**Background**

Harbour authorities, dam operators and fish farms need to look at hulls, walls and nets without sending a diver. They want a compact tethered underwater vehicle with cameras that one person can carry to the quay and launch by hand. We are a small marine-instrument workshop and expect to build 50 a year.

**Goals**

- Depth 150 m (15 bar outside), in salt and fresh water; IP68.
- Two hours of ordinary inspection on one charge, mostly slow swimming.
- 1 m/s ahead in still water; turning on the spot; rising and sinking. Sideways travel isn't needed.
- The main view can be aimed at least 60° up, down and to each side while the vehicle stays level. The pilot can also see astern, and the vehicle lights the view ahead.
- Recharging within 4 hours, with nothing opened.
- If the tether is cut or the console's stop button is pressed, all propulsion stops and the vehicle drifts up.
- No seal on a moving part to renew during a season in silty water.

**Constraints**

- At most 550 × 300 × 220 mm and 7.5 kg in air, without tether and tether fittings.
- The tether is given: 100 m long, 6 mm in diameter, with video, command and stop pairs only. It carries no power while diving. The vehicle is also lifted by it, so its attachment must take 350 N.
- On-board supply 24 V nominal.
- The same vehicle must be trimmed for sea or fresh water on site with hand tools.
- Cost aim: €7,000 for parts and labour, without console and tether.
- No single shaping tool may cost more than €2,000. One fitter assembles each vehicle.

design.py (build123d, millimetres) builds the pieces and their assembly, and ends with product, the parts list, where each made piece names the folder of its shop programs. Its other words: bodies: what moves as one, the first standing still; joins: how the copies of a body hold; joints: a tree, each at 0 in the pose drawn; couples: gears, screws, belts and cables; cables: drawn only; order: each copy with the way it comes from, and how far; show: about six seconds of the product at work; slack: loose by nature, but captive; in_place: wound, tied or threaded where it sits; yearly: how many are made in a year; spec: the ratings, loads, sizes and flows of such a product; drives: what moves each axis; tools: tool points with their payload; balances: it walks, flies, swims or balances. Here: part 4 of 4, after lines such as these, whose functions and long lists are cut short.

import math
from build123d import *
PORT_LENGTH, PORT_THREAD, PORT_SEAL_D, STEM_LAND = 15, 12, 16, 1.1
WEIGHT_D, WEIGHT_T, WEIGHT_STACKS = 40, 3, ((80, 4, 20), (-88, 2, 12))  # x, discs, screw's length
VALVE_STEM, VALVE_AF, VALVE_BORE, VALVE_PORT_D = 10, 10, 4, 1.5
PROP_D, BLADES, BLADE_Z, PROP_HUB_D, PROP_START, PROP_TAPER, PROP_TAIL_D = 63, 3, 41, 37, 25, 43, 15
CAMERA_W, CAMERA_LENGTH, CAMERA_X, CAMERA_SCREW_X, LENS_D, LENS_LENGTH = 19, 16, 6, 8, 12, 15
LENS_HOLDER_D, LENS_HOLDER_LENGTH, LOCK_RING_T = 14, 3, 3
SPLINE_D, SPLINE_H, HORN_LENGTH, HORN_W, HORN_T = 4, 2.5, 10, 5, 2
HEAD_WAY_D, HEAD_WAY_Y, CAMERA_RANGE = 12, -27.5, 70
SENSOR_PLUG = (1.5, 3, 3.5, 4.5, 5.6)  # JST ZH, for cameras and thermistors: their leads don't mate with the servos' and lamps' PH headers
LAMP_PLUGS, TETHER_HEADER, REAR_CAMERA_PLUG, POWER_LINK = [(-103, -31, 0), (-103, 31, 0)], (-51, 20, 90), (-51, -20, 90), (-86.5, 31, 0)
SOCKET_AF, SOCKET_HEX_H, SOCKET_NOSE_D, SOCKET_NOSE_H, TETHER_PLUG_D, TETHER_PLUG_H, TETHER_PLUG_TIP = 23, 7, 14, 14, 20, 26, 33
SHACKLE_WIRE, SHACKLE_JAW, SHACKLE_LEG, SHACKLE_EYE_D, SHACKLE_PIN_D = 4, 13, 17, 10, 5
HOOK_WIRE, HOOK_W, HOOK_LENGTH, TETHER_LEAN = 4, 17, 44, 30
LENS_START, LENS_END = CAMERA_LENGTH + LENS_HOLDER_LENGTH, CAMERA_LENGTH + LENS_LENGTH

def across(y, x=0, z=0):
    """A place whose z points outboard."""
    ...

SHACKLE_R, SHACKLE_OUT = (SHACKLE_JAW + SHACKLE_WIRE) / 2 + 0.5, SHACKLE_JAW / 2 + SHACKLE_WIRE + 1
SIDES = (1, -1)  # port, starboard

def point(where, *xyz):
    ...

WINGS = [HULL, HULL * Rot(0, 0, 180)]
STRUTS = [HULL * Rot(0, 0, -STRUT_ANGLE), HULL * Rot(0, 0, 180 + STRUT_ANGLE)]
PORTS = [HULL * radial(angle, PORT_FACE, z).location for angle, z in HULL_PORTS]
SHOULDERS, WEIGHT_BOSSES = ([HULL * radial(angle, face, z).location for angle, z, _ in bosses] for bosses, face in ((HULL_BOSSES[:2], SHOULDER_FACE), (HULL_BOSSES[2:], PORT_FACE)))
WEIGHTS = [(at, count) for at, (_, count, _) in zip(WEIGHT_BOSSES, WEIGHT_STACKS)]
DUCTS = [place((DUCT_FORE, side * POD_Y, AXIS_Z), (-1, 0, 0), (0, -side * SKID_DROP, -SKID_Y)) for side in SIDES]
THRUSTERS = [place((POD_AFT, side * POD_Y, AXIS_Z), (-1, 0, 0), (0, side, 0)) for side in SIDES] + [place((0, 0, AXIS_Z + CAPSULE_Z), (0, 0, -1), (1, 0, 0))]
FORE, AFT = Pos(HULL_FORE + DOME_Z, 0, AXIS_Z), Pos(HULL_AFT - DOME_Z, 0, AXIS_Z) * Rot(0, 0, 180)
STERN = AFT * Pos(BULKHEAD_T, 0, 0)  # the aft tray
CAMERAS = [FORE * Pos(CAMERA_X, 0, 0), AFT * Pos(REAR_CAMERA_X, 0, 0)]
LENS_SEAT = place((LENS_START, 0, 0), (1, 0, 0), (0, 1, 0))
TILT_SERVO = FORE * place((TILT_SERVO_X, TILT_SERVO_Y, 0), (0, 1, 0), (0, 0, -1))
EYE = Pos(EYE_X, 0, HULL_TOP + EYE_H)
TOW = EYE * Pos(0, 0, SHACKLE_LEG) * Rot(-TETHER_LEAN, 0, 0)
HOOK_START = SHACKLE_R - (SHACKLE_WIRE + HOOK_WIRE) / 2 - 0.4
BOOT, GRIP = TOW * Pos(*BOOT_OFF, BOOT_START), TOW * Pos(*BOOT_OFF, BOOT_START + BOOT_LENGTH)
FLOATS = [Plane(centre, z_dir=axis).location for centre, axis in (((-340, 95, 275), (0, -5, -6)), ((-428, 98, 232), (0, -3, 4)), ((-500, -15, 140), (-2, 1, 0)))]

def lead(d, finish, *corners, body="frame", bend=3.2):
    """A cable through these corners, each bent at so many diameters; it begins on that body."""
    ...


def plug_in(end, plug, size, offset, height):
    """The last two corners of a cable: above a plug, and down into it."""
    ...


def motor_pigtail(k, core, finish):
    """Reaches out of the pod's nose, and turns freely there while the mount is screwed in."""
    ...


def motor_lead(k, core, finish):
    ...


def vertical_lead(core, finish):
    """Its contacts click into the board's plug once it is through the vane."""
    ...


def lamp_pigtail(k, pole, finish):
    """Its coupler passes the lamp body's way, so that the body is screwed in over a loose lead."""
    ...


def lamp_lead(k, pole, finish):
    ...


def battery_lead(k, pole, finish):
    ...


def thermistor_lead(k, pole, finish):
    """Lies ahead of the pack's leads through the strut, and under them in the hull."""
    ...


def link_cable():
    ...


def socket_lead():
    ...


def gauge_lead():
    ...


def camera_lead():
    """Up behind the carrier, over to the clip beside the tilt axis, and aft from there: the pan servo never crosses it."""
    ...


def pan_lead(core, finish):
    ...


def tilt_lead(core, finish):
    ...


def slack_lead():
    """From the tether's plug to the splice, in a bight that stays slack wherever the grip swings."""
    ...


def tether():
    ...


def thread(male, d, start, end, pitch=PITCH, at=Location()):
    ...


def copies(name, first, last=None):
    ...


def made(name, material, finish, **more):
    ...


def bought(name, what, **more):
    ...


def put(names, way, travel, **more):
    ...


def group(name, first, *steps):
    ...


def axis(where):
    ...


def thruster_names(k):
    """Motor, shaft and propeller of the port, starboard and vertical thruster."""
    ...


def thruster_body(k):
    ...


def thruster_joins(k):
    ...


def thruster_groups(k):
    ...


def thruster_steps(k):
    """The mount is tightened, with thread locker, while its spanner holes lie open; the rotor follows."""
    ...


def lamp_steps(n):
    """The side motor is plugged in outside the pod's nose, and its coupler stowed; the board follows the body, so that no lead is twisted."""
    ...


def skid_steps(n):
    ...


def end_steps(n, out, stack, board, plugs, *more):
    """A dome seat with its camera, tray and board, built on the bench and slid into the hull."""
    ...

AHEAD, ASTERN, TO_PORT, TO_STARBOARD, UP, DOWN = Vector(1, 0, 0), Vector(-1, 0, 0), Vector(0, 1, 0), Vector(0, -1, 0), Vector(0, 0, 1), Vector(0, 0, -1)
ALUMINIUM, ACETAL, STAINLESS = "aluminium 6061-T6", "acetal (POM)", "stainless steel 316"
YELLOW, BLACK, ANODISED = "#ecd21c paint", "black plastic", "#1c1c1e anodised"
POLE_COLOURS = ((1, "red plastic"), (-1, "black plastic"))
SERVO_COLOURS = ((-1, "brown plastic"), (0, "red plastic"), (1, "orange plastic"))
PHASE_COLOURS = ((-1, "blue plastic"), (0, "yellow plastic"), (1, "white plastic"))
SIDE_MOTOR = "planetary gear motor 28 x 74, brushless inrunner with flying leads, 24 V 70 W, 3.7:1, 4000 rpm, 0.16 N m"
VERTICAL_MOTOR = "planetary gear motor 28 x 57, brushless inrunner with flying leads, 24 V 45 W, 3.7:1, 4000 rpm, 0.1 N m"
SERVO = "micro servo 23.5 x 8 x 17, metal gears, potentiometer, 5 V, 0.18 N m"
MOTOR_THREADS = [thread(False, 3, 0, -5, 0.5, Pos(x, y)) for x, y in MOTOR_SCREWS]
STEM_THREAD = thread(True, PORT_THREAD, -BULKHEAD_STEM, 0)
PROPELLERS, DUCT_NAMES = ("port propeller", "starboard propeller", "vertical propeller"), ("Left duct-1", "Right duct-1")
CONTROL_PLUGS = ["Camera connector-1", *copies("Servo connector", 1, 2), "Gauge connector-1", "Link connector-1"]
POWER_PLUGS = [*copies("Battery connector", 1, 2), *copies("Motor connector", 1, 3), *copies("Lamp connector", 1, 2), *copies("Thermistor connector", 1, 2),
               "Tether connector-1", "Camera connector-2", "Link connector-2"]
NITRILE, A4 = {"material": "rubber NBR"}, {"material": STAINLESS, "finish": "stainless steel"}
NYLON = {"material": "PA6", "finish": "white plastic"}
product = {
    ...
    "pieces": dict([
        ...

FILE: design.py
        made("Reflector", ALUMINIUM, "polished aluminium"),
        made("Pack rail", ALUMINIUM, "aluminium"),
        made("Tray", "aluminium 5052-H32", "aluminium"),
        made("Pack pad", "foam", "black rubber"),
        made("Top float", "foam", YELLOW),  # closed-cell PVC, 0.2 kg a litre, rated for at least 15 bar
        *(made(name, "FR4", "green plastic") for name in ("Power board", "Control board")),
        made("Lamp board", "FR4", "white plastic"),
        bought("Side motor", SIDE_MOTOR, finish="steel", grams=175, threads=MOTOR_THREADS),
        bought("Side motor shaft", SIDE_MOTOR, finish="steel", grams=5),
        bought("Vertical motor", VERTICAL_MOTOR, finish="steel", grams=130, threads=MOTOR_THREADS),
        bought("Vertical motor shaft", VERTICAL_MOTOR, finish="steel", grams=5),
        *(bought(f"Inner {pole} magnet", f"neodymium arc magnet N42, 19 x 14 x 12, 45 degrees, magnetised radially, {pole} pole outward and marked, nickel plated", finish="nickel", grams=1.4) for pole in ("north", "south")),
        *(bought(f"Outer {pole} magnet", f"neodymium arc magnet N42, 31 x 27 x 12, 45 degrees, magnetised radially, {pole} pole outward and marked, epoxy coated", finish="dark grey paint", grams=2) for pole in ("north", "south")),
        bought("Rotor potting", "epoxy potting compound", finish=BLACK, grams=1.2),
        bought("Strut potting", "epoxy potting compound", finish=BLACK, grams=0.3),
        bought("Propeller bush", "flanged plain bearing 5 x 7 x 3, PTFE compound", material="PTFE", finish="grey plastic", grams=0.3),
        bought("Pivot bush", "flanged plain bearing 3 x 4.5 x 5, polymer", material=ACETAL, finish="grey plastic", grams=0.1),
        bought("Battery pack", "NiMH battery pack 12 V 4.5 Ah, ten 4/3 A cells, with 15 A fuse, sealed thermal cut-out, 10k thermistor, XT30 and JST PH plugs", finish="#2f7a3c plastic", grams=570),
        bought("Camera", "colour camera module 19 x 19, 700 lines, M12 lens, 12 V 1 W", finish=BLACK, grams=12,
               threads=[*(thread(False, 2, 0, -4, 0.4, across(side * CAMERA_W / 2, CAMERA_SCREW_X).location) for side in SIDES), thread(True, LENS_D, LENS_END - LENS_START, 0, 0.5, LENS_SEAT)]),
        bought("Lens ring", "lock ring for an M12 x 0.5 lens", material=ALUMINIUM, finish="aluminium", grams=0.3, threads=[thread(False, LENS_D, 0, LOCK_RING_T, 0.5)]),
        bought("Servo", SERVO, finish="dark grey plastic", grams=8),
        bought("Servo horn", SERVO, finish="aluminium", grams=1, threads=[thread(False, 2, SPLINE_H + HORN_T, SPLINE_H + HORN_T - 6, 0.4)]),
        bought("Relief valve", "pressure relief valve M12 x 1, opens outward at 0.3 bar, tight against 30 bar from outside", material=ALUMINIUM, finish="aluminium", grams=8, threads=[thread(True, PORT_THREAD, -VALVE_STEM, 0)]),
        bought("Depth gauge", "pressure and temperature sensor 30 bar, I2C, 3.3 V, M12 x 1 bulkhead", **A4, grams=22, threads=[STEM_THREAD]),
        bought("Tether socket", "wet-mate bulkhead socket, 8 pins, M12 x 1 stem", **A4, grams=40, threads=[STEM_THREAD, thread(True, SOCKET_NOSE_D, SOCKET_HEX_H + SOCKET_NOSE_H, SOCKET_HEX_H)]),
        bought("Tether plug", "wet-mate cable plug, 8 pins, with locking sleeve", material=ACETAL, finish=BLACK, grams=12, threads=[thread(False, SOCKET_NOSE_D, 0, SOCKET_NOSE_H + 1)]),
        bought("Shackle", "D shackle 5 mm", **A4, grams=12, threads=[thread(False, SHACKLE_PIN_D, SHACKLE_JAW / 2, SHACKLE_OUT, 0.8, Rot(-90, 0, 0))]),
        bought("Shackle pin", "shackle pin M5 x 23", **A4, grams=5, threads=[thread(True, SHACKLE_PIN_D, -2 * SHACKLE_OUT, -SHACKLE_OUT - SHACKLE_JAW / 2, 0.8)]),
        bought("Snap hook", "snap hook 4 x 48 with a sprung gate", **A4, grams=11),
        bought("Splice boot", "cable splice boot 16 x 52", material="TPU", finish="black rubber", grams=8),
        bought("Tether grip", "braided cable grip for 6 mm cable, wrapped", **NYLON, grams=7),
        bought("Float", "tether float 40 x 60, rigid foam", material="PVC", finish="#d9604a plastic", grams=12),
        *(bought(f"{name} liner", "PVC insulating sleeve 8 x 7", material="PVC", finish=BLACK, grams=0.3) for name in ("Wing", "Lamp")),
        bought("Strut liner", "PVC insulating sleeve 6 x 5", material="PVC", finish=BLACK, grams=0.3),
        bought("Vane liner", "silicone insulating sleeve 6 x 5", material="silicone", finish="black rubber", grams=0.3),
        bought("Heat pad", "thermal gap pad 54 x 16 x 5, 3 W/mK, self-adhesive", material="silicone", finish="grey plastic", grams=11),
        bought("Motor coupler", "MR30 in-line connector, 3 ways, keyed, 15 A", material="PA6", finish="yellow plastic", grams=3),
        bought("Lamp coupler", "PicoBlade in-line connector, 2 ways, keyed, 1 A", **NYLON, grams=0.2),
        bought("Drying sachet", "silica gel sachet 5 g, self-adhesive", finish="white plastic", grams=5),
        bought("Battery connector", "XT30 connector, 2 ways, board socket and keyed plug, 15 A, 30 A peak", material="PA6", finish="yellow plastic", grams=2),
        bought("Motor connector", "JST VH connector, 3 ways, header and keyed plug, 10 A", **NYLON, grams=1.5),
        *(bought(f"{name} connector", f"JST PH connector, {ways} ways, header and keyed plug, 2 A", **NYLON, grams=0.2 * ways) for name, ways in (("Lamp", 2), ("Servo", 3), ("Gauge", 4), ("Tether", 8))),
        *(bought(f"{name} connector", f"JST ZH connector, {ways} ways, header and keyed plug, 1 A", **NYLON, grams=ways / 10) for name, ways in (("Thermistor", 2), ("Camera", 3))),
        bought("Link connector", "JST PHD connector, 20 ways, header and keyed plug, 3 A", **NYLON, grams=2),
        *(bought(name, f"ORING {size}", **NITRILE) for name, size in (
            ("Hull O-ring", "96x2"), ("Dome O-ring", "92x2"), ("Skid O-ring", "42.5x1.5"), ("Pod O-ring", "31.5x1.5"), ("Face O-ring", "27x1.5"),
            ("Lid O-ring", "27x1.5"), ("Lower capsule O-ring", "65x1.5"), ("Upper capsule O-ring", "67x1.5"), ("Port O-ring", "12x1.5"))),
        *(bought(name, size, **A4) for name, size in (
            ("Handle bolt", "ISO7380 M4x45"), ("Handle nut", "ISO10511 M4"), ("Handle washer", "ISO7089 M4"), ("Duct screw", "ISO7380 M4x20"), ("Motor screw", "ISO10642 M3x8"), ("Seat screw", "ISO10642 M3x6"),
            ("Set screw", "ISO4026 M3x6"), ("Lamp screw", "ISO4762 M2x6"), ("Camera screw", "ISO4762 M2x6"),
            ("Gear screw", "ISO4762 M2x6"), ("Servo screw", "TAPPING 2.2x6.5"), ("Pivot pin", "ISO2338 3x10"), ("Tray screw", "ISO7380 M3x10"), ("Board screw", "ISO7380 M3x6"),
            ("Standoff", "STANDOFF M3x6"), ("Capsule screw", "ISO7380 M4x12"), ("Duct washer", "thick washer 4.3 x 12 x 1.6, DIN 7349"))),
        *(bought(f"{end} weight screw", f"ISO7380 M6x{length}", **A4) for end, (*_, length) in zip(("Fore", "Aft"), WEIGHT_STACKS)),
        bought("Propeller clip", "DIN6799 4", **A4, flexible=True),
        bought("Duct insert", "INSERT M4x8"),
    ]),
    "bodies": {
        "frame": ["Hull tube-1"],
        # Motor shaft and propeller don't touch: the two rings of magnets lock through the sealing cup's wall, and slip at about 0.5 N m; one body here
        **{name: thruster_body(k) for k, name in enumerate(PROPELLERS)},
        "hood": ["Camera hood-1", "Servo-1", *copies("Servo screw", 1, 2), *copies("Pivot pin", 1, 2), "Pivot bush-3"],
        "carrier": ["Camera carrier-1", "Camera-1", "Lens ring-1", *copies("Camera screw", 1, 2), "Servo horn-1", "Pivot pin-3"],
        "tilt gear": ["Tilt gear-1", "Servo horn-2", "Gear screw-1"],
        "shackle": ["Shackle-1", "Shackle pin-1"],
        "hook": ["Snap hook-1"],
        "grip": ["Tether grip-1", "Splice boot-1"],
        **{f"float {n}": [f"Float-{n}"] for n in (1, 2, 3)},
    },
    "joins": [
        # TIG welds all round, dressed before painting; their beads are left off
        *([name, "Hull tube-1", "weld"] for name in ("Tunnel-1", "Tunnel collar-1", *copies("Port boss", 1, 3), *copies("Shoulder boss", 1, 2), *copies("Weight boss", 1, 2),
                                                     *copies("Handle lug", 1, 4), *copies("Wing", 1, 2), *copies("Fore strut", 1, 2), *copies("Aft strut", 1, 2))),
        *([f"{tube}-{n}", f"{carrier}-{n}", "weld"] for n in (1, 2) for tube, carrier in (("Pod tube", "Wing"), ("Skid tube", "Fore strut"), ("Skid tube", "Aft strut"))),
        ["Tunnel collar-1", "Tunnel-1", "weld"],
        *([f"{liner} liner-{n}", f"{holder}-{n}", "glue"] for n in (1, 2) for liner, holder in (("Wing", "Wing"), ("Strut", "Aft strut"), ("Lamp", "Lamp body"))),
        *([f"Strut potting-{n}", f"Strut liner-{n}", "glue"] for n in (1, 2)),
        *([f"Intake grille-{n}", f"Motor mount-{n}", "glue"] for n in (1, 2)),
        *([name, "Hull tube-1", "glue"] for name in copies("Top float", 1, 4)),
        ["Vane liner-1", "Capsule-1", "press"],
        # Thread locker holds the set screws and motor screws, and a wire the shackle's pin; neither is drawn
        *(join for k in range(3) for join in thruster_joins(k)),
        # The knurled inserts are melted in, not pressed cold
        *([f"Duct insert-{k + 1}", DUCT_NAMES[k // 2], "press"] for k in range(4)),
        *([f"Standoff-{k + 1}", f"Tray-{k // 4 + 1}", "press"] for k in range(8)),
        # Pack, cradles and pad are bonded into one unit, which slides on the rail
        *([f"{a}-{n}", f"{b}-{n}", "glue"] for n in (1, 2) for a, b in (("Pack pad", "Fore cradle"), ("Fore cradle", "Battery pack"), ("Aft cradle", "Battery pack"), ("Pack rail", "Skid tube"))),
        *([f"Pivot pin-{n}", holder, "glue"] for n, holder in enumerate(("Camera hood-1", "Camera hood-1", "Camera carrier-1"), 1)),
        *([f"Pivot bush-{n}", holder, "press"] for n, holder in enumerate(("Camera frame-1", "Camera frame-1", "Camera hood-1"), 1)),
        # Only the horn is bonded, and the servo's spline pulls out of it; the two are one piece here
        ["Servo horn-1", "Camera carrier-1", "glue"],
        *([name, "Control board-1", "solder"] for name in CONTROL_PLUGS),
        *([name, "Power board-1", "solder"] for name in POWER_PLUGS),
        *([name, "Tray-2", "glue"] for name in ("Drying sachet-1", "Heat pad-1")),
        ["Tether grip-1", "Splice boot-1", "glue"],
    ],
    "joints": [
        *({"name": name, "type": "hinge", "on": "frame", "moves": name, "at": point(at, 0, 0, BLADE_Z), "axis": axis(at)} for name, at in zip(PROPELLERS, THRUSTERS)),
        {"name": "camera tilt", "type": "hinge", "on": "frame", "moves": "hood", "at": FORE.position, "axis": TO_PORT, "range": [-CAMERA_RANGE, CAMERA_RANGE]},
        {"name": "camera pan", "type": "hinge", "on": "hood", "moves": "carrier", "at": FORE.position, "axis": UP, "range": [-CAMERA_RANGE, CAMERA_RANGE]},
        {"name": "tilt gear", "type": "hinge", "on": "frame", "moves": "tilt gear", "at": TILT_SERVO.position, "axis": TO_PORT},
        {"name": "shackle", "type": "hinge", "on": "frame", "moves": "shackle", "at": EYE.position, "axis": TO_PORT, "slack": True},
        {"name": "hook", "type": "hinge", "on": "shackle", "moves": "hook", "at": point(TOW, 0, 0, SHACKLE_R), "axis": Plane(TOW).y_dir, "slack": True},
        # Grip and floats sit tight on the tether and go where it goes
        {"name": "grip", "type": "hinge", "on": "frame", "moves": "grip", "at": GRIP.position, "axis": axis(GRIP), "slack": True},
        *({"name": f"float {n}", "type": "hinge", "on": "frame", "moves": f"float {n}", "at": at.position, "axis": axis(at), "slack": True} for n, at in enumerate(FLOATS, 1)),
    ],
    "couples": [{"follows": "tilt gear", "drive": "camera tilt", "ratio": -1, "between": ["Tilt gear-1", "Camera hood-1"]}],
    "drives": [
        *({"joint": name, "by": thruster_names(k)[:2], "rated": rated, "peak": peak, "speed": 24000} for k, (name, rated, peak) in enumerate(zip(PROPELLERS, (0.16, 0.16, 0.1), (0.25, 0.25, 0.2)))),
        {"joint": "camera tilt", "by": ["Servo-2", "Servo horn-2"], "rated": 0.06, "peak": 0.16, "speed": 90},
        {"joint": "camera pan", "by": ["Servo-1", "Servo horn-1"], "rated": 0.06, "peak": 0.18, "speed": 90},
    ],
    "tools": [{"on": "Camera-1", "at": point(CAMERAS[0], LENS_END, 0, 0), "payload_kg": 0}],
    "balances": True,
    # 24 V, 11 A, 17 A peak: both 12 V packs in series (15 A fuse in each), battery leads, power board J1 and J10, fuse F1, main switch Q1.
    #   Port, starboard and vertical motor: power stages U1 to U3 (8 A), three leads each from J2 to J4. Their processors U11 to U13 limit the current to 5.5, 5.5 and 4.5 A,
    #   stop a locked or overloaded motor, and report it to the control board; regulator U8 gives them 3.3 V.
    #   The motors give way first as the packs sag (0.45 ohm): the processors read the rail and ease their current to hold it at 19 V, which leaves 14 A at mid charge,
    #   and under 18 V one half of comparator U6 shuts the three power stages off, until 20 V. Lamps, cameras, processors and RS-485 stay on through both.
    # 12 V, 2 A: converter U4. Lamps, 0.25 A each: dimmer Q2, lamp leads from J5 and J6. Rear camera: J8. Front camera: control board J2.
    # 5 V, 2 A: converter U5, over the link cable. Pan and tilt servo: control board J3 and J4. Video switch and its balanced line driver.
    # 3.3 V, 0.1 A: regulator on the control board. Processor, compass, humidity (leak) sensor, RS-485 driver behind its TVS array D2, status lamp; depth gauge: J5.
    # Tether, power board J7: RS-485 pair, video pair and stop pair. The console feeds relay K1 through its stop button and the stop pair, which carries
    #   no voltage of the vehicle's: the button, or a cut, flooded or unplugged tether, drops K1, and Q1 cuts every rail.
    #   U6's other half does so only for packs that are flat with the motors off, under 17 V, and stays latched until K1 has been dropped for two seconds.
    # Charging, 1.5 A at 33 V at most: the charger takes the tether's place in the socket, and feeds both packs by J7's first two pins, fuse F2, switch Q3 and diode D2.
    #   Charge controller U10 lives on the charger, through regulator U9, and reads the packs' voltage and their thermistors (thermistor leads, J11 and J12). It closes Q3
    #   only from 5 to 40 C, and opens it for good when either pack rises 1 K a minute or reaches 45 C, the voltage dips 0.1 V or passes 32 V, or 3.5 hours have run.
    "cables": [
        *(run(k, pole, finish) for run in (battery_lead, thermistor_lead, lamp_lead, lamp_pigtail) for k in (0, 1) for pole, finish in POLE_COLOURS),
        *(run(k, core, finish) for run in (motor_lead, motor_pigtail) for k in (0, 1) for core, finish in PHASE_COLOURS),
        *(vertical_lead(core, finish) for core, finish in PHASE_COLOURS),
        link_cable(), socket_lead(), gauge_lead(),
        lead(2, "black plastic", CAMERAS[1].position, point(AFT, -28, 0, 0), *plug_in(STERN, REAR_CAMERA_PLUG, SENSOR_PLUG, 0, 0)),
        *(run(core, finish) for run in (pan_lead, tilt_lead) for core, finish in SERVO_COLOURS),
        camera_lead(),
        slack_lead(),
        {"d": 2.5, "finish": "white plastic", "through": [["grip", point(GRIP, 3, -5, 0), -axis(TOW)], ["hook", point(TOW, 0, -1, HOOK_START + HOOK_LENGTH - HOOK_WIRE), (0, -2, -1)]]},
        tether(),  # it goes on to the console, which is left out
    ],
    "order": [
        {"put": ["Hull tube-1"]},
        put("Tunnel-1", UP, 130), put("Tunnel collar-1", UP, 30),
        *(put(f"{kind} boss-{k + 1}", axis(at), 18) for kind, places in (("Shoulder", SHOULDERS), ("Weight", WEIGHT_BOSSES)) for k, at in enumerate(places)),
        *(put(f"Port boss-{k + 1}", axis(at), 15) for k, at in enumerate(PORTS)),
        put(copies("Handle lug", 1, 4), UP, 40),
        *(step for k, at in enumerate(STRUTS) for step in (put([f"Fore strut-{k + 1}", f"Aft strut-{k + 1}"], Plane(at).x_dir, 20), put(f"Skid tube-{k + 1}", Plane(at).x_dir, 20))),
        # Each pod is welded to its wing, then bored and tapped, and only then welded to the hull, with cooling plugs in its mouths
        *(step for n, side in enumerate(SIDES, 1) for step in (group(f"pod {n}", f"Wing-{n}", put(f"Pod tube-{n}", TO_PORT * side, 50)), put(f"@pod {n}", TO_PORT * side, 70))),
        *({"put": [f"Wing liner-{n}"], "path": [Plane(at).x_dir * -26.5, AHEAD * 165]} for n, at in enumerate(WINGS, 1)),
        *({"put": [f"Strut liner-{n}"], "path": [Plane(at).x_dir * -40, ASTERN * 70]} for n, at in enumerate(STRUTS, 1)),
        # The packs' leads are drawn through, and potted by syringe from the hull's open end; each skid is then leak-tested by itself
        *({"put": [name], "in_place": "poured"} for name in copies("Strut potting", 1, 2)),
        *(step for k in range(3) for step in thruster_groups(k)),
        *(step for k in range(2) for step in thruster_steps(k)),
        group("vertical thruster", "Capsule-1", put("Lower capsule O-ring-1", DOWN, 10), put("Upper capsule O-ring-1", UP, 10), *thruster_steps(2)),
        put("@vertical thruster", UP, 130), put("Capsule screw-1", AHEAD, 160), {"put": ["Vane liner-1"], "path": [ASTERN * 32, DOWN * 20, ASTERN * 140]},
        group("lid", "Capsule lid-1", put("Lid O-ring-1", DOWN, 10)), put("@lid", UP, 10),
        *(step for n in (1, 2) for step in lamp_steps(n)),
        *(step for k, at in enumerate(DUCTS) for step in (
            group(f"duct {k + 1}", DUCT_NAMES[k], put(copies("Duct insert", 2 * k + 1, 2 * k + 2), Plane(at).x_dir, 10)),
            put(f"@duct {k + 1}", ASTERN, 190), put(f"Duct shim-{k + 1}", ASTERN, 90),
            *(put(copies(name, 2 * k + 1, 2 * k + 2), Plane(at).x_dir, 22) for name in ("Duct washer", "Duct screw")))),
        put("Port O-ring-3", UP, 5), put("Tether socket-1", UP, 20),
        put("Port O-ring-5", DOWN, 5), put("Depth gauge-1", DOWN, 20),
        group("carrier", "Camera carrier-1", put("Camera-1", AHEAD, 25), put("Lens ring-1", AHEAD, 15), put("Camera screw-1", TO_PORT, 20), put("Camera screw-2", TO_STARBOARD, 20)),
        group("hood", "Camera hood-1", {"put": ["Pivot bush-3"], "path": [DOWN * 8, ASTERN * 30]}, put("@carrier", ASTERN, 50), put(["Servo-1", "Servo horn-1"], DOWN, 30), put(copies("Servo screw", 1, 2), DOWN, 20), put("Pivot pin-3", UP, 30)),
        group("tilt drive", ["Servo-2", "Servo horn-2"], put("Tilt gear-1", TO_PORT, 6), put("Gear screw-1", TO_PORT, 10)),
        group("head", "Camera frame-1", *({"put": [f"Pivot bush-{n}"], "path": [TO_STARBOARD * 8 * side, AHEAD * 15]} for n, side in enumerate(SIDES, 1)),
              put("@tilt drive", ASTERN, 30), put(copies("Servo screw", 3, 4), TO_STARBOARD, 10),
              put("@hood", AHEAD, 45), put("Pivot pin-1", TO_PORT, 12), put("Pivot pin-2", TO_STARBOARD, 12)),
        *end_steps(1, AHEAD, ("@head", "@tray 1"), "Control board-1", CONTROL_PLUGS),
        group("rear camera", "Rear camera mount-1", put("Camera-2", ASTERN, 20), put("Lens ring-2", ASTERN, 15), put("Camera screw-3", TO_STARBOARD, 20), put("Camera screw-4", TO_PORT, 20)),
        *end_steps(2, ASTERN, ("@tray 2", "@rear camera"), "Power board-1", POWER_PLUGS, put("Drying sachet-1", DOWN, 5), put("Heat pad-1", UP, 5)),
        *(step for n in (1, 2) for step in skid_steps(n)),
        *(put(name, axis(at), 14) for n, at in enumerate(SHOULDERS, 1) for name in (f"Port O-ring-{n + 5}", f"Beacon window-{n}")),
        put("Port O-ring-4", DOWN, 5), put("Relief valve-3", DOWN, 20),
        *(put(name, DOWN, 10) for name in copies("Trim weight", 1, sum(count for _, count in WEIGHTS))), put(["Fore weight screw-1", "Aft weight screw-1"], DOWN, 25),
        put(copies("Top float", 1, 4), UP, 30),
        put("Handle-1", UP, 25),
        # The handle's bolts work as pins: their lock nuts are only nipped
        put(copies("Handle washer", 3, 4), TO_STARBOARD, 5), put(copies("Handle bolt", 1, 2), TO_STARBOARD, 50),
        put(copies("Handle washer", 1, 2), TO_PORT, 15), put(copies("Handle nut", 1, 2), TO_PORT, 15),
        group("shackle", "Shackle-1", {"put": ["Snap hook-1"], "path": [axis(TOW) * -12, Plane(TOW).y_dir * 9, axis(TOW) * -15, Plane(TOW).y_dir * 25]}),
        put("@shackle", UP, 25), put("Shackle pin-1", TO_STARBOARD, 30),
        put("Tether plug-1", UP, 20),
        # Floats, grip and boot are threaded along the tether before its plug is spliced on
        put("Splice boot-1", axis(TOW), 20), put("Tether grip-1", axis(TOW), 20),
        put(copies("Float", 1, 3), UP, 20),
    ],
    "show": [
        {"light": True, "seconds": 0.3},
        {"move": {"vertical propeller": 1080, "camera tilt": 60}, "seconds": 1.2},
        {"move": {"port propeller": -1080, "starboard propeller": 1080, "camera tilt": 0, "camera pan": 60}, "seconds": 1.5, "steady": True},
        {"move": {"port propeller": 0, "starboard propeller": 2160, "camera pan": -60}, "seconds": 1.5, "steady": True},
        {"move": {"vertical propeller": 0, "camera tilt": -50, "camera pan": 0}, "seconds": 1.2},
        {"move": {"camera tilt": 0}, "seconds": 0.6},
    ],
    # The mass is an estimate. Rated for a pull of 35 kgf on the tether and 150 m of water, whose 15 bar act from outside, not "in"
    "spec": {"grams": 6500, "volts": 24, "ip": 68, "run_hours": 2,
             "loads": [*({"in": name, "bar": 15} for name in ("Hull tube-1", "Dome-1", "Skid tube-1", "Pod tube-1", "Sealing cup-1")),
                       {"on": "Handle-1", "newtons": 350, "way": UP, "at": EYE.position}]},
}
